Subject: end drives for our 65 mm chain conveyors

We run packing halls at about 120 sites and build and repair our own light conveyors. We need a compact end drive with its own geared motor for the 65 mm plastic chain lines, 4,000 a year. Downtime is our main cost. One fitter with hand tools must be able to change the motor and gearing while the chain stays in place.

The drive must pull the chain with 300 N at a fixed speed of 12 m/min, within ten percent. Supply is three-phase, 460 V, 60 Hz, through 3/4-inch liquid-tight conduit. Our panels protect motors up to 120 W and switch them off on overload. The chain may coast to rest.

The beam is 65 mm wide and 64 mm high. Its middle chamber, 38 x 22.5 mm and open for 100 mm, takes the joint; a 6 mm cross screw locks it, 44 mm from the beam end and 9.5 mm below the chamber's middle. The chain is 63 mm wide with a 25.4 mm pitch. Its holding tabs are up to 42 mm wide.

Lines stand close together. The drive may reach 290 mm beyond the beam end, 240 mm across including the cable fitting, and 185 mm down from the carrying face. Goods overhang the chain, so nothing beside it may rise above that face. A fitter holds the drive up alone, so 8 kg is the limit.

The halls run two shifts at up to 40 °C and are hosed lightly, so motor and gearing need IP55. A 12 mm test finger must not reach the cooling fan, if there is one.

We aim to pay no more than USD 450 each, tooling included.

# The design

**What the chain asks for**

The chain's pitch and the pull settle most of this drive. An 11-tooth sprocket has a pitch radius of 12.7 / sin(180°/11) = 45.1 mm, so 300 N needs 13.5 N m. One turn moves 11 x 25.4 = 279 mm of chain, so 12 m/min needs about 43 rpm. The useful power is only 300 N x 0.2 m/s = 60 W. The 120 W limit therefore leaves room for losses, but not for a wasteful gear. I take 25 N m as the gearbox's peak and check the load path at that.

I set everything out upside down: the carrying face lies at z = 0 and the output axis at z = 53.

**Where the motor can go**

A motor in line with the output shaft is the simplest layout. It is too wide: 65 mm of frame, a gap of 24.5 mm and 164 mm of motor and fan make 254 mm before there is any gear. I turn the motor through a right angle and lay it back along the beam. Frame, gearbox and motor are then 189 mm wide, and 218 mm with the conduit fitting.

Coming down from motor speed to 43 rpm in one gear stage takes a thread, and a thread can only turn a gear when it runs beside the gear's axis. So the motor has to be offset to one side. Toward the carrying face, the 60 mm radius of the fan guard would stand 25 mm above that face. I offset it 18 mm the other way, to z = 71. The gearmotor's nearest point to the carrying face, a screw head on the fan guard, is then at z = 6.5, clear of the goods.

**One gear stage, just strong enough**

A four-pole motor turns at 1640 rpm under load, and 39:1 gives 42 rpm and 11.7 m/min. A single-start thread on the rotor shaft does this in one stage. The obvious partner is a worm wheel. With a lead of 3.2 mm on a 12 mm pitch diameter and a friction of 0.08, a worm passes on about 0.50 of the power. After 0.05 N m for fan and seals and 0.5 N m at the output, the 0.70 N m of a 120 W motor leaves 0.65 x 39 x 0.50 - 0.5 = 12 N m. That is too little.

So I use an offset face gear. Its teeth move partly along with the thread, which cuts the sliding by about a tenth and lifts the share to 0.56. That gives 0.65 x 39 x 0.56 - 0.5 = 13.7 N m against 13.5. The same sum for a 90 W motor gives about 10 N m, so the full 120 W is needed. The margin is thin and depends on the friction, so the thread flanks are polished and the oil is polyglycol.

The face gear is 72 mm across with 39 curved teeth. Cutting them one gear at a time would hurt the price, so the gear is pressed and sintered, then hardened, with a ground bore. The pinion is part of the 16MnCr5 rotor shaft and is case hardened. At 14 mm it passes through its own 15 mm bearing and seal. The gear is pressed and keyed on a C45 hollow shaft in two 16005 bearings. Shim packs picked at assembly set the mesh.

The housing holds 0.10 litre of oil, half its free room. A breather would let hose water in, so there is none. Warming by 60 K then raises the pressure by about 0.26 bar, counting the oil's own expansion.

**A gearmotor that slides off**

The sprocket could sit on the gearbox's own shaft, but then every motor change would free the chain. Instead, a C45 drive shaft runs in two sealed 6003 bearings in the side plates, and the gearmotor slides over its 16 mm end. One M5 screw and a washer under a push-on cap hold it.

Bolting the gearbox to the frame would put four bearings on one line and make them fight. I let the gearmotor ride on the shaft and stop its rotation with a torque arm. The arm reaches a pin on the motor side plate, 99 mm from the axis, through a rubber bush. At 25 N m the pin takes 253 N, and the gearmotor's weight adds some 40 N. In the drive shaft, the 13 mm round left under the key seat sees 25,000 / 431 = 58 N/mm² in torsion. Bending at the sprocket's key seat stays below 15,000 / 269 = 56 N/mm². Even doubled for the notches, both are low for C45.

**Frame and chain path**

The two side plates are die cast in A380 with a 3 mm web and deeper flanges. Milling them from plate would cut most of the metal away, and 4,000 pairs a year pay for the dies. Two aluminium spacers and the die-cast beam connector hold them 65 mm apart over their outer faces. The connector's tongue goes 88 mm into the beam and is notched for the cross screw.

The chain leaves the sprocket well outside the beam's return face. Two PA6 guides bring it in over a 73 mm radius that rises 15.5 mm. Their decks leave a slot of 23 mm for the chain's links, and their bosses end 22 mm from the middle of the track, so 42 mm tabs pass with 1 mm on each side. Two more PA6 guides carry the chain plates round the end. All four are screwed on, so they can be replaced when they wear. The sprocket is PA6-GF30 moulded round a hexagonal steel hub, so the key bears on steel.

**Motor, cooling and wiring**

Stator and cage rotor are bought. The stator is shrunk into a die-cast housing with at least 0.09 mm of interference. Aluminium outgrows steel by (21.8 - 11.5) x 10⁻⁶ x 80 x 115 = 0.095 mm at 135 °C, so the loosest fit lets go there, and the seat must never be bored over its drawn size. A stator that turns would tear its leads, so before release the model that follows must get a set screw through the housing wall to lock it, sealed against hose water.

A moulded fan draws air through the guard, which turns it back along the fins. The grille's openings are 7.9 mm square, and vanes on the end shield split the outlet so that nothing thicker than 8 mm passes.

The terminal box is cast with the housing. Three phases and earth come through the conduit and a 90° elbow to three M4 studs and an earth screw. Three leads go on through a grommet to the winding. No wire crosses a moving joint. There is no brake and no slip clutch, since the chain may coast and the panel trips on overload. But a jam loads the gears before that, and 1.2 N m at the motor already makes 25 N m. The motor's breakdown torque must be obtained, and the gears proved for it or a clutch added.

**Building and changing it**

The face gear goes in through the housing's top opening and the hollow shaft is pressed through it. The bearings follow, then the rotor screws itself into mesh and a forked plate locks its bearing. Shims, seals, oil and cover close the gearbox. The stator housing slides over the rotor, and four long screws hold it and the end shield. The head is built separately, and the gearmotor slides onto it. Conduit, wires and lid come last.

To change the gearmotor, the fitter opens the lid, frees four wires and the conduit, levers off the cap, takes out one screw and pulls. The sprocket and chain stay in the frame. This also uncovers the screws of the motor-side guides.

**Check against the brief**

- Pull of 300 N: to be tested. 13.7 N m against 13.5 by calculation, and a new, stiff gearbox may fall short at first. Each one must therefore be run in before delivery, a step that the assembly still lacks; the test has to settle for how long, and this adds to the price.
- Speed: met for 10.8 to 13.2, 11.7 m/min loaded and at most 1800 / 39 x 0.279 = 12.9 m/min running empty.
- Supply and power: met, 460 V, 60 Hz, 120 W.
- Reach beyond the beam end: met, 261 of 290 mm. The guard also lies 5 mm back alongside the beam.
- Width: met, 218 of 240 mm over the conduit fitting.
- Depth from the carrying face: met, 165 of 185 mm over the lid screws.
- Nothing above the carrying face: met, side plates flush at z = 0, gearmotor at 6.5.
- Mass: met by estimate, 7 of 8 kg.
- Beam, chain and conduit: met, tongue 37.4 x 22 x 88 mm in 38 x 22.5 x 100, notch at 44 mm, 42 mm tabs in 44, 3/4-inch elbow.
- Gearmotor change with the chain in place: open. The chain stays, but the gearmotor slides out 93 mm, to 311 mm across. The buyer must be asked whether the lines leave that room.
- Test finger at the fan: met, openings under 8 mm for a 12 mm finger.
- IP55: to be tested. The sealed, slightly pressurised gearbox is the part to watch. The motor housing's two end joints still lack a seal and need one.
- Two shifts at 40 °C: to be tested, for winding temperature, stator fit and gear wear. The mesh makes 0.65 x 172 x 0.44 = 49 W of heat, so the oil's temperature must be worked out before release.
- USD 450: not costed; quotes have to settle it before release. The sintered gear, the cast frame and the laser-cut torque arm, which needs no tool, serve it.

design.py (build123d, millimetres) builds the pieces and their assembly, and ends with product, the parts list, where each made piece names the folder of its shop programs. Its other words: bodies: what moves as one, the first standing still; joins: how the copies of a body hold; joints: a tree, each at 0 in the pose drawn; couples: gears, screws, belts and cables; cables: drawn only; order: each copy with the way it comes from, and how far; show: about six seconds of the product at work; stands: false if it is held, hung or bolted down; mounted: what a wall, door or bench holds; along: threaded on before the wire is fixed; part_of: the larger machine; yearly: how many are made in a year; spec: the ratings, loads, sizes and flows of such a product; lead: screwed in along its way; drives: what moves each axis; tools: tool points with their payload; tolerances: datums, sizes and fits that matter, by piece. Part 1 of 3:

FILE: design.py
"""Compact direct end drive for a 65 mm plastic chain conveyor, with a 120 W offset face-gear motor. It lies upside down."""
from functools import cache
from math import acos, atan2, copysign, cos, degrees, hypot, pi, radians, sin, sqrt, tan

from build123d import *


DRAFT, BLEND = 1.5, 0.6
PRESS, JOURNAL_FIT, SMALL_FIT, DOWEL_FIT = 0.04, 0.015, 0.01, 0.02  # on the diameter; inner rings are pressed on m5, outer rings slide in H7
STATOR_FIT, STATOR_BAND = 0.09, 0.03  # shrunk in at 140 C; the least interference, and how much tighter the seat may be bored
STOCK = 0.4  # on cast faces that are machined
TAP_PITCH = {4: 0.7, 5: 0.8, 6: 1.0}
PILOT_ON = 0.8  # drilled beyond a reamer's end
CUT = Mode.SUBTRACT

# ---- Axes: the output runs along x at y = 0, the motor along y at x = 0
AXLE_Z = 53
OFFSET = 18
MOTOR_Z = AXLE_Z + OFFSET
TRACK_X = -101

# ---- Side plates: x along the track, y up from the output axis, z inward from the outer face
BEAM_W, BEAM_H = 65, 64  # X65 conveyor beam
HEAD_L, END_R = 208, AXLE_Z
BEAM_MID, BEAM_TOP = BEAM_H / 2 - END_R, BEAM_H - END_R
WEB, RIM_W, RIB_W, FLANGE_W = 3, 6.5, 14.5, 18
RAMP_FOOT, RAMP_R, RAMP_TIP, RAMP_RISE = -172, 73, -127, 15.5
RIM_START = (-99, 26.5)
FLANGE_END = -13
RIB_IN, RIB_MID, RIB_OUT, RIB_STEP = 10.95, 13.8, 17.3, -175
RIB_ENDS = (-39, -30)
ROOT_BOSS_D, ROOT_SEAT = 14, 9.5
ROOT_SCREW = (-198.5, BEAM_MID)
SPACER_SCREWS = [(-125, BEAM_MID), (-68, BEAM_MID)]
SPACER_D, SPACER_BAR, SPACER_BOSS_D, SPACER_BOSS_H, SPACER_SEAT = 12, 12.7, 18, 12, 8
SPACER_L = BEAM_W - 2 * SPACER_SEAT
FRAME_TAP = 15
OPEN_HOLE, OPEN_HOLE_SINK = (-197, 1.5), 11.4
BAND_W, BAND_DEEP, BAND_GAP = 12, 0.6, 10
GUSSET_X = -76
FRAME_BEARING, SHAFT_FLOAT = (17, 35, 10), 0.2  # 6003, sealed
HUB_D, HUB_H, HUB_RELIEF_D = 42, 14.5, 30
HUB_SEAT = HUB_H - FRAME_BEARING[2] - SHAFT_FLOAT

# ---- Torque arm: the gearmotor rides on the drive shaft, and a rubber bush on a pin of the motor side plate keeps it from turning
TORQUE_PIN, PIN_D, PIN_BOSS_D, PIN_H = (-96, -24), 14, 24, 28
ARM_T, ARM_EYE_R, ARM_OPENING, ARM_BLEND = 6.35, 15.5, 34, 10
ARM_R = ARM_EYE_R - TORQUE_PIN[1]
BUSH_D, BUSH_L, BUSH_FLANGE, BUSH_SQUEEZE = 22, 8, (26, 3), 0.4

# ---- Chain guides: the links run in the slot between the decks, and their tabs under them
TAB_ROOM = 22  # from the middle of the track, for tabs up to 42 wide
GUIDE_W, GUIDE_WALL, GUIDE_PROUD, GUIDE_NOSE = 18, 2.4, 2, 4.5
GUIDE_TIP_W, GUIDE_LEAD_IN = FLANGE_W - WEB, 20
GUIDE_BOTTOM, GUIDE_LIP_W, GUIDE_HEEL = BEAM_MID + RIB_OUT + 0.7, 11, -134
GUIDE_SCREWS, GUIDE_SCREW_D = [(-170, 4.5), (-138, 10)], 3.5
GUIDE_BOSS_D, GUIDE_PILOT, GUIDE_SCREW_L, STEER_SCREW_L = 7.5, 2.8, 10, 16
GUIDE_BOSS_H = BEAM_W / 2 - TAB_ROOM - WEB
STEER_SPAN, STEER_IN, STEER_SCREW_R, STEER_ANGLES = 100, 27, 33, (-75, 0, 75)
STEER_SCREWS = [(STEER_SCREW_R * cos(radians(a)), STEER_SCREW_R * sin(radians(a))) for a in STEER_ANGLES]

# ---- Beam connector: y = 0 at the beam end, z = 0 in the middle of the beam
TONGUE_L, TONGUE_W, TONGUE_H, TONGUE_TAPER, TIP_W, TIP_DROP = 88, 37.4, 22, 22, 31, 1.5
TONGUE_RIM, TONGUE_DECK, TONGUE_WALL = 4.3, 6.3, 3
NOTCH_Y, NOTCH_W, NOTCH_DEEP = -44, 8, 6
ROOT_L, ROOT_NECK, ROOT_W = 31, 4, BEAM_W - 2 * ROOT_SEAT
ROOT_HOLE_Y = HEAD_L + ROOT_SCREW[0]

# ---- Sprocket and drive shaft
CHAIN_PITCH, SPROCKET_TEETH = 25.4, 11  # X65 chain
PITCH_R = CHAIN_PITCH / 2 / sin(pi / SPROCKET_TEETH)
SPROCKET_R, POCKET_R, POCKET_FLARE = 49, 5.5, 28
SPROCKET_W, ROW_W, DRUM_R, SPROCKET_WALL, SPROCKET_BOSS_L = 20, 4, 35, 3, 26
CORE_AF, CORE_L, CORE_GROOVE, CORE_BORE = 25.4, 33.6, (24.6, 3), 17.03  # the sprocket's steel hub
SHAFT_D, JOURNAL_D, SHAFT_PLAY, END_PLAY = 16, FRAME_BEARING[0], 0.03, 0.2
CAP_D, CAP_END = 25, 47.6
END_WASHER, END_TAP, CENTRE_HOLE = (22, 3.5), 14, 3
KEY_W, KEY_SEAT, KEY_RISE, GEAR_KEY_L, SPROCKET_KEY_L = 5, 3, 2.3, 40, 28  # DIN 6885
RING_T, RING_GROOVE_W = 1, 1.1  # DIN 471
RING_GROOVE = {12: 11.5, 15: 14.3, 16: 15.2, 17: 16.2}
SINK_D = {4: 8.96, 5: 11.2, 6: 13.44}  # heads to ISO 10642
BEARING_IN = BEAM_W / 2 - HUB_H  # from the middle of the track to each frame bearing
SHAFT_END, SHAFT_STEP = TRACK_X - BEARING_IN - FRAME_BEARING[2] - 1, TRACK_X + BEARING_IN + FRAME_BEARING[2] + 3

# ---- Gear housing: origin where the output axis passes the motor's plane
FACE_X, BOSS_R, LOBE_R, BOLT_R, SPUR_R, SPUR_W = 44, 29.5, 6.2, 29, 33.8, 5.2
FACE_TAP, COVER_TAP, BOLT_LEAD = 16.5, 8, (6.8, 3.5)
CASE_X, CASE_END = (-13, 25.5), 42
FOOT_X, FOOT_Z, FOOT_Y, FOOT_TOP, FOOT_T = 42, -43, 44, 38, 4.5
SLOT_AT, SLOT_W, SLOT_DEEP = 27, 7, 13
MOTOR_FACE, FLANGE_T, FLANGE_TOP, LAND_H = -49, 7, 63, 0.5
TOP_Z, TOP_T = 52.8, 5.3
SUMP_X, SUMP_Y, SUMP_FLOOR, SUMP_DRAFT = (-10, 22.5), 38, -38, 0.7
COVER_OUTLINE = [(-21.5, -41.5), (31.5, -41.5), (31.5, -31), (37, -24), (37, CASE_END), (-13, CASE_END), (-13, 33), (-16, 28), (-16, -20), (-21.5, -26)]
COVER_SCREWS = [(30, 36.5), (-6.5, 36.5), (-15.8, -35), (30, -24)]
COVER_T, RIDGE_X, RIDGE_W, RIDGE_H = 3.5, 12, 14, 2.5
COVER_GASKET_T, COVER_GAP, GASKET_HOLE_D, COVER_LIP = 1, 0.8, 4.4, 8  # the screws squeeze the gasket by 20 %
OUT_BEARING, OUT_BEARING_X, OUT_SEAL = (25, 47, 8), 22, (25, 47, 8)  # 16005 and DIN 3760
SHIM_T, BORE_RING_T, BORE_GROOVE_W, OUT_GROOVE_D = 0.6, 1.75, 1.85, 49.5  # the mean shim pack, and DIN 472
OUT_RING_X = OUT_BEARING_X + OUT_BEARING[2] + SHIM_T
OUT_GROOVE_X = OUT_RING_X - (BORE_GROOVE_W - BORE_RING_T)
PINION_BEARING, PINION_BEARING_Y, INPUT_SEAL = (15, 42, 13), -62, (15, 35, 7)  # 6302 and DIN 3760
NECK_R, NECK_END, INPUT_SEAL_Y, SPIGOT_H, SPIGOT_WALL = 25, PINION_BEARING_Y - 0.15, -47, 3.5, 3.5
RETAINER_T, RETAINER_BORE, RETAINER_SLOT, RETAINER_EAR_R, RETAINER_TAP = 3.42, 32, 22, 7.5, 10
RETAINER_SCREWS = [(29.5, 0), (-29.5, 0)]  # a straight driver passes the rotor

# ---- Offset face gear set, 39 : 1
GEAR_TEETH, LEAD = 39, 3.2
PINION_TIP, PINION_PITCH, PINION_ROOT, FLANK, BACKLASH = 7, 6, 4.7, 20, 0.08  # radii
PINION_Y, RELIEF_Y, RELIEF_D, RELIEF_R = (-33.5, -15), -38, 9.2, 2
GEAR_R, GEAR_IN, GEAR_TIP, GEAR_ROOT, GEAR_WEB, GEAR_BACK, GEAR_HUB_R, GEAR_HUB_END = 36, 27, 5, 7.25, 8, 14, 22, 18
HOLLOW_L, GEAR_SEAT_D, COLLAR_D, COLLAR_W = 84, 30, 34, 2.5
HUB_KEY_W, HUB_KEY_L, HUB_KEY_X, HUB_KEY_SEAT, HUB_KEY_RISE = 6, 16, 9.5, 3.5, 2.8  # DIN 6885; it enters the gear before the press fit does

# ---- Motor: y as in the product, z from the motor axis
BARREL_R, BARREL_END, REAR_BORE = 44, -164, 78
STATOR_D, STATOR_BORE, STACK_Y, WINDING_L, WINDING_R, STATOR_SLOTS = 80, 48, (-146, -81), 12.5, (25.5, 35.5), 24
STATOR_SEAT_Y = STACK_Y[1] + 3
AIR_GAP, ROTOR_SEAT_D, ROTOR_COLLAR_D, CAGE_RING = 0.25, 18, 20, 7
FIN_X, FIN_Y, FIN_PITCH, FIN_T, MID_FIN_T = 54, (BARREL_END, -72), 11, 3.4, 6.6
KEEL_W, KEEL_R, DOWEL_R, DOWEL = 7, 49.5, 45.5, (3, 10)
TIE_AT, TIE_L = (35, 32), 130
TIES = [(sx * TIE_AT[0], sz * TIE_AT[1]) for sx in (1, -1) for sz in (1, -1)]
EAR_D, EAR_H, EAR_BLEND, SHIELD_T, SHIELD_RIB, SHIELD_HUB_R, SHIELD_HUB_Z = 14, 8, 8, 4.5, 4, 17.5, (-4, 15)
VANE_ANGLES, VANE_T, VANE_GAP = (5.5, 16.5, 27.5, 56, 66.5, 77), 2.4, 1  # in each quarter of the air outlet; the slots stay under 8
FAN_BEARING, FAN_BEARING_Z, WAVE_H, FAN_SEAL, FAN_SEAL_Z = (12, 28, 8), -2, 1.5, (12, 22, 5), 8.5  # 6001 and DIN 3760
WAVE_WASHER, WAVES = (23, 27.5, 0.4), 3  # it preloads both rotor bearings
FAN_Y, FAN_R, FAN_HUB_D, FAN_HUB_L, FAN_H, FAN_WALL, FAN_BLADES, FAN_FLAT, FAN_PLAY = -182, 45, 17.5, 16, 21, 2, 7, 4.8, 0.2
ROTOR_END = FAN_Y - FAN_HUB_L - 4
GUARD_Y, GUARD_L, GUARD_R, GUARD_FLAT, GUARD_WALL, GUARD_DRAFT = -166, 47, 60, 54.5, 2, 1
GUARD_KNEE, GUARD_FLAT_KNEE, GUARD_FACE_R, GUARD_BLEND = 28, 31, 45, 14
GRILLE_R, GRILLE_PITCH, GRILLE_CELLS, GRILLE_BAR, GRILLE_T, GRILLE_SUNK = 39.5, 9.4, 8, 1.5, 4, 0.6
GUARD_SCREW_Y, GUARD_SEAT, LUG_W, LUG_IN = -173.5, 59.5, 9.4, 43
PLATE_L, PLATE_H, PLATE_T, PLATE_Y, RIVET_PITCH = 94, 47, 0.61, -118.5, 86

# ---- Terminal box and lid
BOX_W, BOX_L, BOX_Y, BOX_Z, BOX_WALL, BOX_FLOOR = 79, 94, -116, (41.5, 84.7), 3, 44.8
LID_SCREWS = [(34, -42.5), (-34, 42.5)]
GASKET_W, LID_GASKET_T, LID_GAP, LID_COLUMN, LID_GASKET_CLEAR, LID_PAD_IN = 3, 2, 1.3, 4.7, 2.7, 1.7  # closed-cell foam, squeezed by 35 %
LID_SKIRT, LID_LEDGE, LID_H, LID_SLOPE, LID_SEAT, LID_NOTCH, LID_GROOVE = 3, 1, 7.5, 17, 3, 6.8, (28, 1)
PAD_X, PAD_Y, PAD_Z = 41.3, (-134, -84), (54, 82.6)
ENTRY, ENTRY_D, ENTRY_PITCH, KNOCKOUT, KNOCKOUT_D = (-100, 69.5), 20, 1.5, (-125, 72), 13  # cable entry for M20 x 1.5
ENTRY_HOLE_D, LOCKNUT, LOCKNUT_X, LOCKNUT_SEAT = 20.5, (24, 3), BOX_W / 2 - BOX_WALL + 0.3, (28, 12.7, 54)  # seat: width, cutter, floor
BOARD_Y, BOARD_Z, BOARD_SIZE, BOARD_EAR, STUD_PITCH, BOARD_SCREW_AT = -110, 56, (20, 70, 10), 5, 15, 30
BARRIER_T, BARRIER_H = 1.2, 8.5
STUD_COLLAR = (8, 2)  # the nut clamps the lugs on brass
STUDS = [BOARD_Y + k * STUD_PITCH for k in (1, 0, -1)]
EARTH, LEAD_HOLE, LEAD_HOLE_D, BOX_TAP = (25, -140), (0, -152), 9, 9
LUG_T, LUG_L, WASHER_T, WIRE_D, LEAD_D = 0.8, 12, 0.5, 2.4, 1.8

# ---- Liquid-tight conduit, 3/4 inch, and its elbow
ELBOW_X, ELBOW_DIP, ELBOW_BEND, ELBOW_BORE, ELBOW_RING = 63.5, 9, 10.5, 13, 2.4
SHOULDER_D, SEALING_RING_D, SEALING_RING_T = 22, 26, 3  # the elbow stops on its shoulder with the ring squeezed by 20 %
NUT_FROM, NUT_TO, NUT_D, NUT_TURN = 18, 37.5, 38, 14
CONDUIT_D, CONDUIT_CORE, CONDUIT_BORE, CONDUIT_IN = 26, 23.4, 20.6, 19
SLEEVE_T, SLEEVE_L = 0.8, 12
CONDUIT_R, CONDUIT_TURN, CONDUIT_ROLL, CONDUIT_RIBS = 350, 21.5, 14, 22


# ================= Features that many pieces use

def polygon(points, radius=0):
    with BuildSketch() as sketch:
        Polygon(*points, align=None)
        if radius:
            fillet(sketch.vertices(), radius)
    return sketch.sketch


def rectangle(x0, x1, y0, y1, radius=0):
    return polygon([(x0, y0), (x1, y0), (x1, y1), (x0, y1)], radius)


def drafted(sketch, z0, z1, angle=DRAFT, plane=Plane.XY, mode=Mode.ADD, blend=0):
    """Extrudes a sketch from z0 to z1 over a plane; it narrows toward z1, where blend rounds its edges."""
    for face in sketch.faces():
        solid = Solid.extrude(face, (0, 0, z1 - z0))
        if angle:
            solid = solid.draft(solid.faces().filter_by(Plane.XY, reverse=True), Plane.XY, angle if z1 > z0 else -angle)
        if blend:
            solid = solid.fillet(blend, solid.edges().group_by(Axis.Z)[-1 if z1 > z0 else 0])
        add(plane.offset(z0) * solid, mode=mode)


def roots(part, at, way=1, axis=Axis.Z):
    """The inside corners where walls rise from the floor that lies at "at" and looks that way."""
    floors = part.faces().filter_by(axis).filter_by_position(axis, at - 0.01, at + 0.01).filter_by(lambda face: way * face.normal_at().dot(axis.direction) > 0)
    walls = set(part.faces().filter_by(lambda face: way * (face.center().dot(axis.direction) - at) > 0.05).edges())
    return [edge for edge in floors.edges() if edge in walls]


def revolved(points):
    return Solid.revolve(Face(Wire.make_polygon([(r, 0, z) for r, z in points])), 360, Axis.Z)


def turned(points, plane=Plane.XY, mode=Mode.ADD):
    """Revolves a half section of (radius, z) points about the plane's normal."""
    add(plane * revolved(points), mode=mode)


def round_boss(d, z0, z1, angle=DRAFT, plane=Plane.XY, mode=Mode.ADD):
    turned([(0, z0), (d / 2, z0), (d / 2 - abs(z1 - z0) * tan(radians(angle)), z1), (0, z1)], plane, mode)


def cored(d, z0, z1, angle=2, plane=Plane.XY):
    round_boss(d, z0, z1, angle, plane, CUT)


def bore(d, z0, z1, plane=Plane.XY, lead=0):
    """A plain hole from z0 to z1, with a lead-in chamfer at z0."""
    way = 1 if z1 > z0 else -1
    turned([(0, z0), (d / 2 + lead, z0), *([(d / 2, z0 + way * lead)] if lead else []), (d / 2, z1), (0, z1)], plane, CUT)


def shaft_seat(sketch, z0, z1, land=2.8):
    """A moulded bore: a straight land in the middle fits the shaft, and the rest opens with the least draft."""
    middle = (z0 + z1) / 2
    drafted(sketch, middle - land, middle + land, 0, mode=CUT)
    drafted(sketch, middle + land, z1, -0.55, mode=CUT)
    drafted(sketch, middle - land, z0, -0.55, mode=CUT)


def drill_depth(d, depth):
    return depth + 2 * TAP_PITCH[d]


def tapped(d, depth, plane):
    """A blind tapped hole below the plane."""
    core, end = (d - TAP_PITCH[d]) / 2, -drill_depth(d, depth)
    turned([(0, 0), (d / 2, 0), (d / 2, -depth), (core, -depth), (core, end), (0, end - core * tan(radians(20)))], plane, CUT)


def reamed(d, depth, plane):
    """A blind reamed hole below the plane; its pilot runs on a little."""
    pilot, end = d / 2 - 0.1, -depth - PILOT_ON
    turned([(0, 0), (d / 2, 0), (d / 2, -depth), (pilot, -depth), (pilot, end), (0, end - pilot * tan(radians(20)))], plane, CUT)


def facing(origin, normal):
    return Plane(origin=origin, z_dir=normal)


def key_slot(length, width):
    with BuildSketch() as sketch:
        SlotOverall(length, width, rotation=90)
    return sketch.sketch


def keyseat(at, length, width, floor):
    """A round-ended keyseat on the +y side of a shaft that lies along z."""
    drafted(key_slot(length, width), 0, 10, 0, Plane((0, floor, at), x_dir=(1, 0, 0), z_dir=(0, 1, 0)), CUT)


def ring_groove(d, z0, fit=0):
    """The (radius, z) points of a DIN 471 groove from z0 upward, in a shaft of d + fit."""
    r, floor = (d + fit) / 2, RING_GROOVE[d] / 2
    return [(r, z0), (floor, z0), (floor, z0 + RING_GROOVE_W), (r, z0 + RING_GROOVE_W)]


# ================= Drive head

def plate_outline(inset=0):
    """The side plate's teardrop. With an inset: the field inside its flange and rim, open toward the beam and the guide."""
    r, (sx, sy) = END_R - inset, RIM_START
    touch = atan2(sy, sx) - acos(END_R / hypot(sx, sy))
    start = (sx, sy - inset / sin(touch))
    tip = (RAMP_TIP, BEAM_TOP + RAMP_RISE - GUIDE_PROUD)
    with BuildSketch() as sketch:
        with BuildLine():
            Line((-HEAD_L - inset, -r), (0, -r))
            ThreePointArc((0, -r), (r, 0), (r * cos(touch), r * sin(touch)))
            Line((r * cos(touch), r * sin(touch)), start)
            if inset:
                Polyline(start, (sx, END_R), (-HEAD_L - inset, END_R), (-HEAD_L - inset, -r))
            else:
                Line(start, tip)
                RadiusArc(tip, (RAMP_FOOT + 3, BEAM_TOP), RAMP_R)
                Polyline((RAMP_FOOT + 3, BEAM_TOP), (-HEAD_L, BEAM_TOP), (-HEAD_L, -r))
        make_face()
    return sketch.sketch


@cache
def side_plate_casting():
    """What both side plates share, as cast."""
    with BuildPart() as plate:
        drafted(plate_outline(), 0, FLANGE_W)
        drafted(plate_outline(WEB - 0.6), FLANGE_W, WEB, mode=CUT)
        keep = -END_R + 2 * WEB
        drafted(polygon([(-HEAD_L - 5, keep), (FLANGE_END, keep), (FLANGE_END, -60), (60, -60), (60, 60), (-HEAD_L - 5, 60)]), FLANGE_W, RIM_W, mode=CUT)
        # two ribs hold the connector and run on toward the hub
        for side, end in zip((1, -1), RIB_ENDS):
            steps = [(-HEAD_L, RIB_IN), (RIB_STEP, RIB_IN), (RIB_STEP, RIB_MID), (end, RIB_MID), (end, RIB_OUT), (-HEAD_L, RIB_OUT)]
            drafted(polygon([(x, BEAM_MID + side * y) for x, y in steps]), 0, RIB_W)
        drafted(rectangle(-HEAD_L, -HEAD_L + WEB + 0.5, BEAM_MID - RIB_MID, BEAM_MID + RIB_MID), 0, ROOT_SEAT - 0.3)
        drafted(rectangle(GUSSET_X - 2, GUSSET_X + 2, BEAM_MID + RIB_MID + 1, BEAM_MID + RIB_OUT + 2), 1, RIB_W - 5)
        with Locations(ROOT_SCREW):
            round_boss(ROOT_BOSS_D + 0.5, 1, ROOT_SEAT + STOCK)
            cored(5.4, ROOT_SEAT + STOCK, 0)
        with Locations(*SPACER_SCREWS):
            round_boss(SPACER_BOSS_D + 0.5, 1, SPACER_BOSS_H)
            cored(SPACER_D - 2 * STOCK, SPACER_BOSS_H, SPACER_SEAT + STOCK)
            cored(5.4, SPACER_SEAT + STOCK, 0)
        with Locations(*STEER_SCREWS):
            round_boss(GUIDE_BOSS_D + 1, 1, RIM_W)
        # bearing hub
        round_boss(HUB_D + 1, 1, HUB_H)
        cored(FRAME_BEARING[1] - 2 * STOCK, HUB_H, HUB_SEAT + STOCK)
        cored(HUB_RELIEF_D, HUB_SEAT + STOCK, WEB - 0.5)
        fillet(roots(plate, WEB), BLEND)
        # shallow band on the outer face, broken at each screw
        stops = [ROOT_SCREW[0], *(x for x, _ in SPACER_SCREWS)]
        for a, b in zip(stops, stops[1:]):
            drafted(rectangle(a + BAND_GAP, b - BAND_GAP, BEAM_MID - BAND_W / 2, BEAM_MID + BAND_W / 2, 1.5), 0, BAND_DEEP, 20, mode=CUT)
    return plate.part


# Holes from the outer face: places, clearance, countersink
PLATE_HOLES = [([ROOT_SCREW, *SPACER_SCREWS], 6.6, SINK_D[6]), ([OPEN_HOLE], 6.6, OPEN_HOLE_SINK), (GUIDE_SCREWS + STEER_SCREWS, 3.9, 2 * GUIDE_SCREW_D)]


def machine_side_plate(inward):
    """Seats, holes and countersinks; inward is the sign of z on the ribbed side."""
    bore(FRAME_BEARING[1], inward * HUB_H, inward * HUB_SEAT, lead=0.5)
    with Locations(ROOT_SCREW):
        bore(ROOT_BOSS_D + 1.5, inward * (ROOT_SEAT + 1), inward * ROOT_SEAT)
    with Locations(*SPACER_SCREWS):
        bore(SPACER_D, inward * SPACER_BOSS_H, inward * SPACER_SEAT, lead=0.5)
    for places, d, sink in PLATE_HOLES:
        with Locations(*places):
            bore(d, 0, inward * SPACER_BOSS_H, lead=(sink - d) / 2)


def make_outer_plate():
    with BuildPart() as plate:
        add(side_plate_casting())
        machine_side_plate(1)
    return plate.part


ARM_X = -FACE_X - ARM_T  # its face toward the frame
PIN_SHOULDER = ARM_X - BUSH_FLANGE[1] - 1 - (TRACK_X + BEAM_W / 2)
BOLTS = [(BOLT_R, 0), (0, BOLT_R), (-BOLT_R, 0), (0, -BOLT_R)]


def motor_plate_casting():
    """The mirrored plate, with an opening for the drive shaft and a hollow pin for the torque arm."""
    with BuildPart() as plate:
        add(side_plate_casting().mirror(Plane.XY))
        cored(HUB_RELIEF_D - 0.2, -WEB, 0)
        with Locations(TORQUE_PIN):
            boss, pin = PIN_BOSS_D / 2, PIN_D / 2
            turned([(0, -1), (boss + 1.5, -1), (boss + 1.5, 0), (boss, 1.5), (boss - 0.4, PIN_SHOULDER), (pin + 0.9, PIN_SHOULDER), (pin + 0.15, PIN_SHOULDER + 0.8),
                    (pin - 0.15, PIN_H - 1), (pin - 1, PIN_H), (0, PIN_H)])
            turned([(0, -WEB), (boss - 3.3, -WEB), (boss - 4, PIN_SHOULDER - 4), (pin - 3, PIN_SHOULDER - 2), (pin - 3.7, PIN_H - WEB), (0, PIN_H - WEB)], mode=CUT)
    return plate.part


def make_motor_plate():
    with BuildPart() as plate:
        add(motor_plate_casting())
        machine_side_plate(-1)
    return plate.part


def make_torque_arm():
    with BuildPart() as arm:
        with BuildSketch() as outline:
            Circle(ARM_R)
            with Locations(TORQUE_PIN):
                Circle(ARM_EYE_R)
            add(rectangle(TORQUE_PIN[0], 0, -ARM_R, TORQUE_PIN[1] + ARM_EYE_R))
            fillet(outline.vertices().sort_by_distance((-ARM_R, TORQUE_PIN[1] + ARM_EYE_R, 0))[0], ARM_BLEND)
            Circle(ARM_OPENING / 2, mode=CUT)
            with Locations(TORQUE_PIN):
                Circle(BUSH_D / 2, mode=CUT)
            with Locations(*BOLTS):
                Circle(6.6 / 2, mode=CUT)
        extrude(amount=ARM_T)
    return arm.part


def guide_deck(thickness):
    """The curved running face of the return guide, with the stepped nose that the beam's slide rail meets. Its underside is ramped for the chain's tabs."""
    top, nose = BEAM_TOP + GUIDE_PROUD, -HEAD_L + GUIDE_NOSE
    tip = (RAMP_TIP, top + RAMP_RISE)
    slope = atan2(RAMP_RISE, RAMP_TIP - RAMP_FOOT) * 2
    under = (tip[0] + thickness * sin(slope), tip[1] - thickness * cos(slope))
    with BuildSketch() as sketch:
        with BuildLine():
            Polyline((RAMP_FOOT, top - thickness), (-HEAD_L + GUIDE_LEAD_IN, top - thickness), (-HEAD_L, BEAM_TOP - thickness),
                     (-HEAD_L, BEAM_TOP), (nose, BEAM_TOP), (nose, top), (RAMP_FOOT, top))
            RadiusArc((RAMP_FOOT, top), tip, -RAMP_R)
            Line(tip, under)
            RadiusArc(under, (RAMP_FOOT, top - thickness), RAMP_R + thickness)
        make_face()
    return sketch.sketch


@cache
def make_outer_guide():
    """Return guide; z = 0 lies on the web of the side plate."""
    top, tail = BEAM_TOP + GUIDE_PROUD, RIM_START[0] - 0.5
    with BuildPart() as guide:
        with BuildSketch() as back:
            add(guide_deck(GUIDE_WALL + 0.4))
            with BuildLine():
                RadiusArc((RAMP_FOOT, top - 1), (RAMP_TIP, top + RAMP_RISE - 1), -RAMP_R)
                Polyline((RAMP_TIP, top + RAMP_RISE - 1), (tail, RIM_START[1] + 1.5), (tail, RIM_START[1] - 3), (RAMP_TIP + 2, RIM_START[1] - 10), (GUIDE_HEEL, GUIDE_BOTTOM), (-HEAD_L, GUIDE_BOTTOM),
                         (-HEAD_L, BEAM_TOP), (RAMP_FOOT, BEAM_TOP), (RAMP_FOOT, top - 1))
            make_face()
        drafted(back.sketch, 0, GUIDE_WALL, 0)
        drafted(guide_deck(GUIDE_WALL + 0.4), GUIDE_WALL, GUIDE_W, 1)
        # the deck narrows toward its tip, which leads the links into the slot
        lead_in = polygon([(RAMP_TIP - GUIDE_LEAD_IN, GUIDE_W), (RAMP_TIP + 2, GUIDE_TIP_W), (RAMP_TIP + 2, GUIDE_W)])
        drafted(lead_in, 0, -END_R, 0, Plane.XZ, CUT)
        drafted(rectangle(-HEAD_L, GUIDE_HEEL - 4, GUIDE_BOTTOM, GUIDE_BOTTOM + 2), GUIDE_WALL, GUIDE_LIP_W, 1)
        with Locations(OPEN_HOLE):
            round_boss(GUIDE_BOSS_D + 1.5, 1, GUIDE_BOSS_H, 1)
            cored(5, 0, GUIDE_BOSS_H, 1)
        with Locations(*GUIDE_SCREWS):
            round_boss(GUIDE_BOSS_D, 1, GUIDE_BOSS_H, 1)
            cored(GUIDE_PILOT, 0, GUIDE_BOSS_H, 0.5)
    return guide.part


def make_motor_side_guide():
    with BuildPart() as guide:
        add(make_outer_guide())
        mirror(about=Plane.XY, mode=Mode.REPLACE)
    return guide.part


def steering_sector(inner, outer):
    ends = [(cos(radians(a)), sin(radians(a))) for a in (-STEER_SPAN, STEER_SPAN)]
    (a, b), (c, d) = [[(r * x, r * y) for x, y in ends] for r in (inner, outer)]
    with BuildSketch() as sketch:
        with BuildLine():
            ThreePointArc(a, (inner, 0), b)
            ThreePointArc(c, (outer, 0), d)
            Line(a, c)
            Line(b, d)
        make_face()
    return sketch.sketch


def make_steering_guide():
    """Carries the chain's top plates round the sprocket; z = 0 lies on the rim of the side plate."""
    with BuildPart() as guide:
        drafted(steering_sector(STEER_IN, END_R), 0, GUIDE_WALL, 1)
        drafted(steering_sector(END_R - GUIDE_WALL - 0.4, END_R), 0, FLANGE_W - RIM_W, 1)
        with Locations(*STEER_SCREWS):
            round_boss(GUIDE_BOSS_D, 1, STEER_SCREW_L - RIM_W + 1, 1)
            cored(GUIDE_PILOT, 0, STEER_SCREW_L, 0.5)
    return guide.part


ROOT_HOLE, ROOT_CORE = Plane.YZ.shift_origin((0, ROOT_HOLE_Y, 0)), 4.7


def connector_casting():
    w, root, h, knee = TONGUE_W / 2, ROOT_W / 2 + 2 * STOCK, TONGUE_H / 2, -TONGUE_L + TONGUE_TAPER
    half = [(TIP_W / 2, -TONGUE_L), (w, knee), (w, ROOT_NECK), (root, ROOT_NECK), (root, ROOT_L)]
    inner = w - TONGUE_RIM
    channel = [(TIP_W / 2 - 2.4, -TONGUE_L - 1), (inner, knee), (inner, -1.5)]
    with BuildPart() as connector:
        for side in (1, -1):
            drafted(polygon(half + [(-x, y) for x, y in half[::-1]], 0.8), 0, side * h, 1)
            drafted(polygon(channel + [(-x, y) for x, y in channel[::-1]]), side * h, side * TONGUE_DECK, 3, mode=CUT, blend=BLEND)
            # pockets in the root leave a cross of ribs
            for sx in (1, -1):
                drafted(rectangle(sx * 2, sx * (w - 3), 1.5, ROOT_HOLE_Y + 6, 1.5), side * h, side * 1.5, 3, mode=CUT, blend=BLEND)
                drafted(rectangle(sx * 2, sx * (root - 4.5), ROOT_HOLE_Y + 9.5, ROOT_L - 3, 1.5), side * h, side * 1.5, 3, mode=CUT, blend=BLEND)
        round_boss(10, -w + 1, w - 1, 0, ROOT_HOLE)
        for side in (1, -1):
            cored(ROOT_CORE, side * root, 0, 1.3, ROOT_HOLE)
        # the tongue is cored out from below
        for sx in (1, -1):
            for y0, y1, wide in ((-TONGUE_L + 3, knee - 1.2, TIP_W / 2 - 3), (knee + 1.2, NOTCH_Y - 1.2, inner - 0.5), (NOTCH_Y + 1.2, -2, inner - 0.5)):
                drafted(rectangle(sx * 1.2, sx * wide, y0, y1, 1.5), -TONGUE_DECK - BLEND, TONGUE_DECK - TONGUE_WALL, 3, mode=CUT, blend=BLEND)
        with Locations((0, NOTCH_Y - 3)):  # ejector pad
            cored(6, TONGUE_DECK, TONGUE_DECK - 0.25, 20)
        # notch for the beam's cross screw, and the lead-in at the tip
        with BuildSketch(Plane.YZ):
            floor = h - NOTCH_DEEP + NOTCH_W / 2 - 0.5
            with BuildLine():
                Polyline((NOTCH_Y - NOTCH_W / 2 + 0.5, floor), (NOTCH_Y - NOTCH_W / 2 - 0.3, h + 1), (NOTCH_Y + NOTCH_W / 2 + 0.3, h + 1), (NOTCH_Y + NOTCH_W / 2 - 0.5, floor))
                ThreePointArc((NOTCH_Y - NOTCH_W / 2 + 0.5, floor), (NOTCH_Y, h - NOTCH_DEEP + 0.5), (NOTCH_Y + NOTCH_W / 2 - 0.5, floor))
            make_face()
        notch = extrude(amount=w + 1, both=True, mode=Mode.PRIVATE)
        add(notch - Box(2 * inner - 1, 4 * TONGUE_L, 2 * TONGUE_H, mode=Mode.PRIVATE), mode=CUT)
        for side in (1, -1):
            drafted(polygon([(-TONGUE_L - 1, side * (h - 4.5)), (-TONGUE_L + 2, side * (h - TIP_DROP)), (knee, side * h), (knee, side * (h + 1)), (-TONGUE_L - 1, side * (h + 1))]), -w, w, 0, Plane.YZ, CUT)
    return connector.part


def make_connector():
    with BuildPart() as connector:
        add(connector_casting())
        for side in (1, -1):
            drafted(rectangle(ROOT_NECK - 1, ROOT_L + 1, -TONGUE_H, TONGUE_H), side * ROOT_W / 2, side * ROOT_W, 0, Plane.YZ, CUT)
            bore(6, side * ROOT_W / 2, side * (ROOT_W / 2 - FRAME_TAP), ROOT_HOLE)
        bore(6 - TAP_PITCH[6], -ROOT_W, ROOT_W, ROOT_HOLE)
    return connector.part


SPACER_END = [(0, 0), (SPACER_D / 2 - 0.52, 0), (SPACER_D / 2 - 0.02, 0.5), (SPACER_D / 2 - 0.02, 4.5), (SPACER_BAR / 2, 5)]


def make_spacer():
    with BuildPart() as spacer:
        turned([*SPACER_END, *[(r, SPACER_L - z) for r, z in SPACER_END[::-1]]])
        tapped(6, FRAME_TAP, facing((0, 0, 0), (0, 0, -1)))
        tapped(6, FRAME_TAP, Plane.XY.offset(SPACER_L))
    return spacer.part


SPROCKET_GROOVE = [(DRUM_R, SPROCKET_W / 2 - ROW_W - 0.3), (SPROCKET_R, SPROCKET_W / 2 - ROW_W + 0.2)]


def core_blank():
    """Hexagon bar with a groove in the middle, which the plastic fills."""
    with BuildPart() as core:
        drafted(hexagon(CORE_AF, 30), -CORE_L / 2, CORE_L / 2, 0)
        d, width = CORE_GROOVE
        turned([(d / 2, -width / 2), (CORE_AF, -width / 2), (CORE_AF, width / 2), (d / 2, width / 2)], mode=CUT)
    return core.part


def make_sprocket_hub():
    """It takes the key, and drives the plastic by its six flats."""
    with BuildPart() as hub:
        add(core_blank())
        for side in (1, -1):
            bore(CORE_BORE, side * CORE_L / 2, 0, lead=0.5)
        drafted(rectangle(-KEY_W / 2, KEY_W / 2, 0, JOURNAL_D / 2 + KEY_RISE), -CORE_L, CORE_L, 0, mode=CUT)
    return hub.part


def sprocket_wheel():
    """Two rows of teeth on a ribbed drum; the links run between the rows, which pull on their pin bosses."""
    half, flare, boss = SPROCKET_W / 2, radians(POCKET_FLARE), CORE_AF + 2 * SPROCKET_WALL
    with BuildPart() as sprocket:
        with BuildSketch() as pocket:
            with Locations((PITCH_R, 0)):
                Circle(POCKET_R)
            x, y, run = PITCH_R - POCKET_R * sin(flare), POCKET_R * cos(flare), 10
            Polygon((x, -y), (x + run, -y - run * tan(flare)), (x + run, y + run * tan(flare)), (x, y), align=None)
        with BuildSketch() as window:
            Circle(DRUM_R - SPROCKET_WALL + 0.3)
            add(hexagon(boss + 0.4, 30, SPROCKET_WALL), mode=CUT)
            with PolarLocations(DRUM_R / 2, 6, start_angle=90):
                Rectangle(DRUM_R, 1.8, mode=CUT)
            fillet(window.vertices().filter_by(lambda v: hypot(v.X, v.Y) > DRUM_R - SPROCKET_WALL), 1)
        for side in (1, -1):
            turned([(0, 0), (DRUM_R, 0), *[(r, side * z) for r, z in SPROCKET_GROOVE], (SPROCKET_R - 0.1, side * half), (0, side * half)])
            drafted(window.sketch, side * half, side * SPROCKET_WALL / 2, 1, mode=CUT)
            drafted(hexagon(boss, 30, SPROCKET_WALL), side * half, side * SPROCKET_BOSS_L / 2, 1)
            with PolarLocations(0, SPROCKET_TEETH, start_angle=-90):
                drafted(pocket.sketch, side * half, 0, 1, mode=CUT)
    return sprocket.part


def make_sprocket():
    """Moulded round its steel hub."""
    with BuildPart() as sprocket:
        add(sprocket_wheel())
        add(core_blank(), mode=CUT)
    return sprocket.part


SPROCKET_RINGS = [TRACK_X - BEARING_IN, TRACK_X + BEARING_IN - RING_GROOVE_W]  # lower edges of the grooves
GEARBOX_RING = -HOLLOW_L / 2 - RING_T
SHAFT_TIP = HOLLOW_L / 2 + END_PLAY


def drive_shaft_section():
    r, j = (SHAFT_D - SHAFT_PLAY) / 2, (JOURNAL_D + SMALL_FIT) / 2
    return [(0, SHAFT_END), (j - 0.5, SHAFT_END), (j, SHAFT_END + 1), *ring_groove(JOURNAL_D, SPROCKET_RINGS[0], SMALL_FIT), *ring_groove(JOURNAL_D, SPROCKET_RINGS[1], SMALL_FIT),
            (j, SHAFT_STEP - 2), (r, SHAFT_STEP), *ring_groove(SHAFT_D, GEARBOX_RING, -SHAFT_PLAY), (r, SHAFT_TIP - 1), (r - 0.6, SHAFT_TIP), (0, SHAFT_TIP)]


def make_drive_shaft():
    with BuildPart() as shaft:
        turned(drive_shaft_section())
        keyseat(0, GEAR_KEY_L, KEY_W, SHAFT_D / 2 - KEY_SEAT)
        keyseat(TRACK_X, SPROCKET_KEY_L, KEY_W, JOURNAL_D / 2 - KEY_SEAT)
        tapped(5, END_TAP, Plane.XY.offset(SHAFT_TIP))
        turned([(0, 0), (CENTRE_HOLE * tan(radians(30)), 0), (0, CENTRE_HOLE)], Plane.XY.offset(SHAFT_END), CUT)  # for the grinder's centre
    return shaft.part


WASHER_HOLE_D = 5.5
WASHER_RIM = [((END_WASHER[0] + PRESS) / 2 - 0.5, END_WASHER[1]), ((END_WASHER[0] + PRESS) / 2, END_WASHER[1] - 1.5), ((END_WASHER[0] + PRESS) / 2, 0)]


def make_end_washer():
    """It seats on the end of the drive shaft and keeps the gearmotor on it."""
    with BuildPart() as washer:
        turned([(0, END_WASHER[1]), *WASHER_RIM, (0, 0)])
        bore(WASHER_HOLE_D, END_WASHER[1], 0, lead=(SINK_D[5] - WASHER_HOLE_D) / 2)
    return washer.part


CAP_RIM, CAP_H, CAP_EDGE = 0.5, CAP_END - SHAFT_TIP, 0.8  # z = 0 is the end of the drive shaft


def make_end_cap():
    """It is pushed on the end washer, and levered off at its rim."""
    with BuildPart() as cap:
        turned([(0, CAP_RIM), (CAP_D / 2, CAP_RIM), (CAP_D / 2, CAP_H - CAP_EDGE), (CAP_D / 2 - CAP_EDGE, CAP_H), (0, CAP_H)])
        bore(END_WASHER[0], CAP_RIM, END_WASHER[1], lead=0.3)
    return cap.part


# ================= Gearbox

def sump_outline(inset=0):
    (x0, x1), y = SUMP_X, SUMP_Y - inset
    x0, x1 = x0 + inset, x1 - inset
    column = (COVER_SCREWS[1][0] + 5.5 + inset, COVER_SCREWS[1][1] - 5.5 - inset)
    return polygon([(x0, -y), (x1, -y), (x1, y), (column[0], y), column, (x0, column[1])], 2.5)


def along_motor(y, z=0):
    """A plane across the motor axis whose normal points to the fan."""
    return Plane((0, y, z), x_dir=(1, 0, 0), z_dir=(0, -1, 0))


def output_boss():
    with BuildSketch() as sketch:
        Circle(BOSS_R + 0.5)
        with Locations(*BOLTS):
            Circle(LOBE_R + 0.4)
        for angle in (30, 60, 120, 150):
            Rectangle(2 * SPUR_R + 1, SPUR_W + 1, rotation=angle)
        fillet(sketch.vertices(), 1.4)
    return sketch.sketch


FLANGE_BACK = MOTOR_FACE + LAND_H
FLANGE_FRONT = MOTOR_FACE + FLANGE_T
SEAL_END = INPUT_SEAL_Y + INPUT_SEAL[2]
RECESS, BOLT_CORE = 3.5, (4.9, 25.5)
COLUMN_POCKET = ((-10, -4), (35, FOOT_Y), (SUMP_FLOOR - 1.5, 41))


def sump():
    with BuildPart() as room:
        drafted(sump_outline(), TOP_Z + STOCK, SUMP_FLOOR, SUMP_DRAFT, blend=2 * BLEND)
    return room.part


def foot_slots(side):
    """Two bolt slots, which widen toward the edge of the plate."""
    with BuildSketch() as slots:
        with Locations(*[(side * (FOOT_X - SLOT_DEEP + SLOT_W / 2), at) for at in (-SLOT_AT, SLOT_AT)]):
            Circle(SLOT_W / 2)
            add(polygon([(0, -SLOT_W / 2), (side * SLOT_DEEP, -SLOT_W / 2 - 0.3), (side * SLOT_DEEP, SLOT_W / 2 + 0.3), (0, SLOT_W / 2)][::side]))
    return slots.sketch


@cache
def gear_housing_casting():
    top, ledge, cover_x = TOP_Z + STOCK, TOP_Z - TOP_T, (COVER_OUTLINE[0][0], COVER_OUTLINE[1][0])
    with BuildPart() as housing:
        # motor flange
        drafted(rectangle(-FACE_X, FACE_X, FLANGE_BACK - 2, FLANGE_FRONT), top, FLANGE_TOP)
        drafted(rectangle(-FACE_X, FACE_X, FLANGE_BACK, FLANGE_FRONT + 3), FOOT_Z, top, 0)
        drafted(rectangle(-FACE_X - 1, FACE_X + 1, FLANGE_BACK - 3, FLANGE_BACK), top, FLANGE_TOP, 0, mode=CUT)
        across = housing.edges().filter_by(Axis.Y).group_by(Axis.Z)
        fillet(across[0] + across[-1], 3)
        # case, cover flange, and the foot plates underneath and at the end
        drafted(rectangle(*CASE_X, FLANGE_FRONT, CASE_END), FOOT_Z, top, 0)
        drafted(polygon(COVER_OUTLINE, 2), ledge - 2, top, 0)
        drafted(polygon([(FLANGE_FRONT, FOOT_Z), (FOOT_Y, FOOT_Z), (FOOT_Y, FOOT_TOP + 1), (FOOT_Y - 8, FOOT_TOP + 1), (FOOT_Y - 8, FOOT_Z + 8), (FLANGE_FRONT, FOOT_Z + 8)]), -FOOT_X, FOOT_X, 0, Plane.YZ)
        for side, wall, edge in zip((-1, 1), CASE_X, cover_x):
            for outline, end in ((rectangle(FLANGE_FRONT, FOOT_Y - FOOT_T, FOOT_Z + FOOT_T, ledge, 3), wall), (rectangle(FOOT_Y - 12, FOOT_Y + 2, FOOT_TOP, ledge), wall),
                                 (rectangle(FLANGE_FRONT, FLANGE_FRONT + 8, ledge - 5, top + 2), edge), (rectangle(FLANGE_FRONT, FLANGE_FRONT + 8, FOOT_Z - 1, FOOT_Z + 9), side * FOOT_X)):
                drafted(outline, side * FACE_X, end, 1.2, Plane.YZ, CUT)
            # ribbed output boss."""A forked plate that slides in over the rotor shaft and shuts the pinion bearing's outer ring in its seat."""
    with BuildPart() as retainer:
        with BuildSketch() as outline:
            Circle(NECK_R)
            SlotCenterToCenter(2 * RETAINER_SCREWS[0][0], 2 * RETAINER_EAR_R)
            fillet(outline.vertices().filter_by(lambda v: abs(hypot(v.X, v.Y) - NECK_R) < 0.01), 4)
            Circle(RETAINER_BORE / 2, mode=CUT)
            Rectangle(RETAINER_SLOT, 2 * NECK_R, align=(Align.CENTER, Align.MAX), mode=CUT)
            fillet(outline.vertices().filter_by(lambda v: v.Y < 0 and abs(abs(v.X) - RETAINER_SLOT / 2) < 0.01), 1.5)
        extrude(amount=RETAINER_T)
        with Locations(*RETAINER_SCREWS):
            bore(4.5, RETAINER_T, 0, lead=(SINK_D[4] - 4.5) / 2)
    return retainer.part


COVER_PILOT = (SUMP_X[0] + 0.4, SUMP_X[1] - 0.4, -SUMP_Y + 0.4, COVER_SCREWS[1][1] - 5.9)  # what the cutter leaves round the lip


def cover_lip(inset):
    x0, x1, y0, y1 = COVER_PILOT
    return rectangle(x0 + inset, x1 - inset, y0 + inset, y1 - inset, 4 - inset)


def gear_cover_casting():
    with BuildPart() as cover:
        drafted(polygon(COVER_OUTLINE, 2), -STOCK, COVER_T, 3)
        # ridge over the face gear, and a low pad
        with BuildSketch(Plane.XZ.offset(-CASE_END + 0.5)):
            with BuildLine():
                ridge = ThreePointArc((RIDGE_X - RIDGE_W / 2, COVER_T), (RIDGE_X, COVER_T + RIDGE_H), (RIDGE_X + RIDGE_W / 2, COVER_T))
                Line(ridge @ 0, ridge @ 1)
            make_face()
        extrude(amount=2 * CASE_END - 2)
        drafted(rectangle(-2, RIDGE_X - RIDGE_W / 2 + 1, 20, CASE_END - 1), COVER_T, COVER_T + 1, 10)
        # a deep lip keeps it flat on the gasket between the screws, and centres it in the opening
        drafted(cover_lip(0.4), -STOCK, -COVER_LIP, 3)
        drafted(cover_lip(2.6), -COVER_LIP, 0, 5, mode=CUT, blend=BLEND)
        with Locations(*COVER_SCREWS):
            cored(4.8, COVER_T, -STOCK, 2)
    return cover.part


def make_gear_cover():
    with BuildPart() as cover:
        add(gear_cover_casting())
        with BuildSketch() as joint:
            Rectangle(2 * FACE_X, 2 * FOOT_Y)
            add(cover_lip(0), mode=CUT)
        drafted(joint.sketch, 0, -1, 0, mode=CUT)
    return cover.part


def make_cover_gasket():
    """It covers the whole joint face, and the screws pass through it."""
    with BuildPart() as gasket:
        with BuildSketch():
            add(polygon(COVER_OUTLINE, 2))
            add(sump_outline(), mode=CUT)
            with Locations(*COVER_SCREWS):
                Circle(GASKET_HOLE_D / 2, mode=CUT)
        extrude(amount=COVER_GASKET_T)
    return gasket.part


def thread_half_width(radius):
    return LEAD / 4 + (PINION_PITCH - radius) * tan(radians(FLANK))


def gap_edges(r, z):
    """The two angles between which the pinion's thread sweeps the face gear, at radius r and at z from the pinion's axis."""
    rise, span = LEAD / 2 / pi, sqrt((PINION_TIP + 0.6) ** 2 - z * z)
    low, high = [], []
    for k in range(-40, 41):
        across = span * k / 40
        x, radius = -sqrt(r * r - (OFFSET + across) ** 2), hypot(across, z)
        angle, phase = atan2(OFFSET + across, x), x - rise * atan2(z, across)
        low.append(angle + (phase - thread_half_width(radius) - BACKLASH) / (rise * GEAR_TEETH))
        high.append(angle + (phase + thread_half_width(radius) + BACKLASH) / (rise * GEAR_TEETH))
    return min(low), max(high)


def tooth_gap():
    radii = [GEAR_IN - 1 + (GEAR_R - GEAR_IN + 2) * k / 5 for k in range(6)]
    sections = []
    for z in (GEAR_TIP - 0.1, GEAR_ROOT):
        low, high = zip(*[[(r * cos(a), r * sin(a), z) for a in gap_edges(r, z)] for r in radii])
        sections.append(Wire([Edge.make_spline(list(low), parameters=radii), Edge.make_line(low[-1], high[-1]),
                              Edge.make_spline(list(high[::-1]), parameters=radii), Edge.make_line(high[0], low[0])]))
    return Solid.make_loft(sections, ruled=True)


def gear_bore(d):
    with BuildSketch() as sketch:
        Circle(d / 2)
        add(rectangle(-HUB_KEY_W / 2 - 0.02, HUB_KEY_W / 2 + 0.02, -GEAR_SEAT_D / 2 - HUB_KEY_RISE, 0, 0.4))
    return sketch.sketch


def face_gear_blank(bore_d):
    with BuildPart() as gear:
        r, mouth = bore_d / 2, GEAR_SEAT_D / 2 + 0.6
        turned([(r, GEAR_WEB), (GEAR_IN - 0.3, GEAR_WEB), (GEAR_IN, GEAR_TIP), (GEAR_R - 0.7, GEAR_TIP), (GEAR_R - 0.4, GEAR_WEB), (GEAR_R, GEAR_WEB), (GEAR_R, GEAR_BACK),
                (GEAR_HUB_R, GEAR_BACK), (GEAR_HUB_R, GEAR_HUB_END), (mouth, GEAR_HUB_END), (r, GEAR_HUB_END - mouth + r)])
        fillet(gear.edges().filter_by_position(Axis.Z, GEAR_BACK, GEAR_BACK).sort_by(SortBy.LENGTH)[0], 0.8)
        extrude(gear_bore(bore_d), GEAR_HUB_END, mode=CUT)
        with PolarLocations(0, GEAR_TEETH):
            add(tooth_gap(), mode=CUT)
    return gear.part


def make_face_gear():
    """z is the distance from the pinion's axis."""
    return face_gear_blank(GEAR_SEAT_D)


def hollow_shaft_section():
    end, j, seat, inner = HOLLOW_L / 2, (OUT_BEARING[0] + JOURNAL_FIT) / 2, (GEAR_SEAT_D + PRESS) / 2, SHAFT_D / 2
    plain, collar = GEAR_SEAT_D / 2 - 0.3, GEAR_HUB_END + COLLAR_W
    return [(inner + 0.5, -end), (j - 0.6, -end), (j, -end + 1.5), (j, -OUT_BEARING_X), (plain, -OUT_BEARING_X), (plain, GEAR_WEB - 1.5), (seat, GEAR_WEB), (seat, GEAR_HUB_END),
            (COLLAR_D / 2, GEAR_HUB_END), (COLLAR_D / 2, collar), (plain, collar), (plain, OUT_BEARING_X), (j, OUT_BEARING_X), (j, end - 1.5), (j - 0.6, end),
            (inner + 0.5, end), (inner, end - 0.5), (inner, -end + 0.5)]


def make_hollow_shaft():
    with BuildPart() as shaft:
        turned(hollow_shaft_section())
        drafted(rectangle(-KEY_W / 2, KEY_W / 2, 0, SHAFT_D / 2 + KEY_RISE), -HOLLOW_L, HOLLOW_L, 0, mode=CUT)
        with Locations(Rot(0, 0, 180)):
            keyseat(HUB_KEY_X, HUB_KEY_L, HUB_KEY_W, GEAR_SEAT_D / 2 - HUB_KEY_SEAT)
    return shaft.part


# ================= Motor

FAN_BEARING_Y = BARREL_END - FAN_BEARING_Z  # its face toward the rotor
FAN_RING = FAN_Y - FAN_HUB_L - FAN_PLAY - RING_GROOVE_W
PINION_RING = PINION_BEARING_Y + PINION_BEARING[2] - (RING_GROOVE_W - RING_T)


def rotor_shaft_section():
    tail, seat, collar, j = (FAN_BEARING[0] + SMALL_FIT) / 2, (ROTOR_SEAT_D + PRESS) / 2, ROTOR_COLLAR_D / 2, (PINION_BEARING[0] + SMALL_FIT) / 2
    return [(0, ROTOR_END), (tail - 0.6, ROTOR_END), (tail, ROTOR_END + 1), *ring_groove(FAN_BEARING[0], FAN_RING, SMALL_FIT), (tail, FAN_BEARING_Y), (tail + 2, FAN_BEARING_Y),
            (tail + 2, STACK_Y[0] - 4), (seat, STACK_Y[0] - 1), (seat, STACK_Y[1]), (collar, STACK_Y[1]), (collar, PINION_BEARING_Y), (j, PINION_BEARING_Y),
            *ring_groove(PINION_BEARING[0], PINION_RING, SMALL_FIT), (j, RELIEF_Y - 1.5), (j - 0.5, RELIEF_Y), (RELIEF_D / 2, RELIEF_Y), (RELIEF_D / 2, PINION_Y[0]),
            (PINION_TIP, PINION_Y[0]), (PINION_TIP, PINION_Y[1] - 1), (PINION_TIP - 1, PINION_Y[1]), (0, PINION_Y[1])]


def make_rotor_shaft():
    """z runs with the product's y; the pinion is a right-hand thread, cut with one form tool."""
    over = PINION_TIP + 0.2
    with BuildPart() as shaft:
        turned(rotor_shaft_section())
        fillet(shaft.edges().filter_by_position(Axis.Z, RELIEF_Y, RELIEF_Y).filter_by(GeomType.CIRCLE).sort_by(SortBy.RADIUS)[0], RELIEF_R)
        groove = [(PINION_ROOT, thread_half_width(PINION_ROOT)), (over, thread_half_width(over)), (over, LEAD - thread_half_width(over)), (PINION_ROOT, LEAD - thread_half_width(PINION_ROOT))]
        turn = Solid.sweep(Face(Wire.make_polygon([(r, 0, z) for r, z in groove])), Edge.make_helix(LEAD, LEAD, PINION_PITCH), is_frenet=True)
        for k in range(int(PINION_Y[0] // LEAD) - 1, int(PINION_Y[1] // LEAD) + 1):
            add(Pos(0, 0, k * LEAD) * turn, mode=CUT)
        drafted(rectangle(FAN_FLAT, ROTOR_SEAT_D, -ROTOR_SEAT_D, ROTOR_SEAT_D), ROTOR_END, FAN_Y, 0, mode=CUT)
    return shaft.part


def box_outline(inset=0):
    return rectangle(-BOX_W / 2 + inset, BOX_W / 2 - inset, -BOX_L / 2 + inset, BOX_L / 2 - inset, max(3.5 - inset, 1.5))


def box_room(column=LID_COLUMN):
    """The inside of the terminal box, with a column in each screwed corner."""
    x, y = BOX_W / 2 - BOX_WALL, BOX_L / 2 - BOX_WALL
    cx, cy = LID_SCREWS[0][0] - column, -LID_SCREWS[0][1] - column
    return polygon([(-x, -y), (cx, -y), (cx, -cy), (x, -cy), (x, y), (-cx, y), (-cx, cy), (-x, cy)], 1.5)


BOX_PLANE = Plane((0, BOX_Y, 0))
BOX_BOSSES = [(0, BOARD_Y + BOARD_SCREW_AT), (0, BOARD_Y - BOARD_SCREW_AT), EARTH]
RIVETS = [PLATE_Y - RIVET_PITCH / 2, PLATE_Y + RIVET_PITCH / 2]
LID_TAP, RIVET_HOLE = 13, (1.7, 6.5)


@cache
def stator_housing_casting():
    front, rear = MOTOR_FACE + STOCK, BARREL_END - STOCK
    w, length, crown = BOX_W / 2, BOX_L / 2, 0.6  # the floor and the wall toward the gearbox fall away from the parting
    with BuildPart() as box:
        with BuildSketch(BOX_PLANE) as plan:
            Polygon((-w, -length), (w, -length), (w, length - crown), (0, length), (-w, length - crown), align=None)
            fillet(plan.vertices().filter_by(lambda v: v.X != 0), 3.5)
        extrude(amount=BOX_Z[1])
        drafted(polygon([(-w, -1), (w, -1), (w, BOX_Z[0] + crown), (0, BOX_Z[0]), (-w, BOX_Z[0] + crown)]), 0, -BARREL_END, 0, Plane.XZ, CUT)
    with BuildPart() as housing:
        round_boss(2 * BARREL_R, -front, -rear, 0, Plane.XZ)
        add(box.part)
        for side in (1, -1):
            drafted(rectangle(BOX_Y - BOX_L / 2 + 1, BOX_Y + BOX_L / 2 - 1, STATOR_D / 2 - 4, BOX_Z[0] + 2), 0, side * 19, DRAFT, Plane.YZ)
            drafted(rectangle(rear, front, -KEEL_R, -BARREL_R + 2), 0, side * KEEL_W / 2, 0, Plane.YZ)
            for k in range(-2, 3):
                t = FIN_T if k else MID_FIN_T
                drafted(rectangle(*FIN_Y, k * FIN_PITCH - t / 2, k * FIN_PITCH + t / 2), side * (BARREL_R - 10), side * FIN_X, 1.2, Plane.YZ)
        # pad for the cable entry, with a second entry that is still blind
        drafted(rectangle(*PAD_Y, *PAD_Z, 3), BOX_W / 2 - 1, PAD_X, 10, Plane.YZ)
        turned([(KNOCKOUT_D / 2, PAD_X), (KNOCKOUT_D / 2 - 0.4, PAD_X - 1), (KNOCKOUT_D / 2 - 2, PAD_X - 1), (KNOCKOUT_D / 2 - 2.4, PAD_X)], Plane.YZ.shift_origin((0, *KNOCKOUT)), CUT)
        cored(4, PAD_X, PAD_X - 1, 20, Plane.YZ.shift_origin((0, *KNOCKOUT)))
        drafted(box_room(), BOX_Z[1], BOX_FLOOR, 0.8, BOX_PLANE, CUT)
        with Locations(*BOX_BOSSES):
            round_boss(9.6, BOX_FLOOR - 1, BOARD_Z + STOCK, 2)
            cored(3.2, BOARD_Z + STOCK, BOARD_Z - BOX_TAP - 1)
        fillet(roots(housing, BOX_FLOOR), BLEND)
        with Locations(*[(x, BOX_Y + y) for x, y in LID_SCREWS]):
            cored(3.7, BOX_Z[1], BOX_Z[1] - LID_TAP)
        cored(STATOR_D - 0.6, -front, -STACK_Y[0] - STOCK, 0.7, Plane.XZ)
        cored(REAR_BORE - 0.6, -rear, -STACK_Y[0] - STOCK, 1.3, Plane.XZ)
    return housing.part


def make_stator_housing():
    with BuildPart() as housing:
        add(stator_housing_casting())
        for y, out in ((MOTOR_FACE, 1), (BARREL_END, -1)):
            bore(2 * KEEL_R + 4, -y, -y - out, Plane.XZ)
        bore(STATOR_D, -MOTOR_FACE, -STATOR_SEAT_Y, Plane.XZ, 0.5)
        bore(STATOR_D - STATOR_FIT, -STATOR_SEAT_Y, -STACK_Y[0], Plane.XZ)
        bore(REAR_BORE, -BARREL_END, -STACK_Y[0], Plane.XZ, 0.5)
        reamed(DOWEL[0] + SHAFT_PLAY, DOWEL[1] / 2 + 1, facing((0, MOTOR_FACE, -DOWEL_R), (0, 1, 0)))
        for x, y in LID_SCREWS:
            tapped(5, LID_TAP, Plane((x, BOX_Y + y, BOX_Z[1])))
        for x, y in BOX_BOSSES:
            bore(LOCKNUT_SEAT[1], BOARD_Z, BOARD_Z + 1, Plane((x, y, 0)))  # faced; the earth's seat stays bare
            tapped(4, BOX_TAP, Plane((x, y, BOARD_Z)))
        bore(LEAD_HOLE_D, BOX_FLOOR + 1, STATOR_D / 2 - 4, Plane((*LEAD_HOLE, 0)))
        bore(ENTRY_HOLE_D, PAD_X, BOX_W / 2 - 2 * BOX_WALL, Plane.YZ.shift_origin((0, *ENTRY)))
        width, cutter, floor = LOCKNUT_SEAT  # a flat, bare seat for the elbow's locknut
        drafted(key_slot(width + cutter, cutter), floor, BOX_Z[1], 0, Plane((LOCKNUT_X - cutter / 2, ENTRY[0], 0)), CUT)
        for y in RIVETS:
            bore(RIVET_HOLE[0], FIN_X, FIN_X - RIVET_HOLE[1], Plane.YZ.shift_origin((0, y, 0)))
    return housing.part


SHIELD_PARTING = 1
GUARD_SCREW_Z, LUG_TAP = BARREL_END - GUARD_SCREW_Y, 10
LUG_R = GUARD_R - GUARD_WALL + (BARREL_END - GUARD_Y - SHIELD_PARTING) * tan(radians(GUARD_DRAFT))
WAVE_SEAT, FAN_SEAL_STOP = FAN_BEARING_Z + FAN_BEARING[2] + WAVE_H, FAN_SEAL_Z + FAN_SEAL[2]
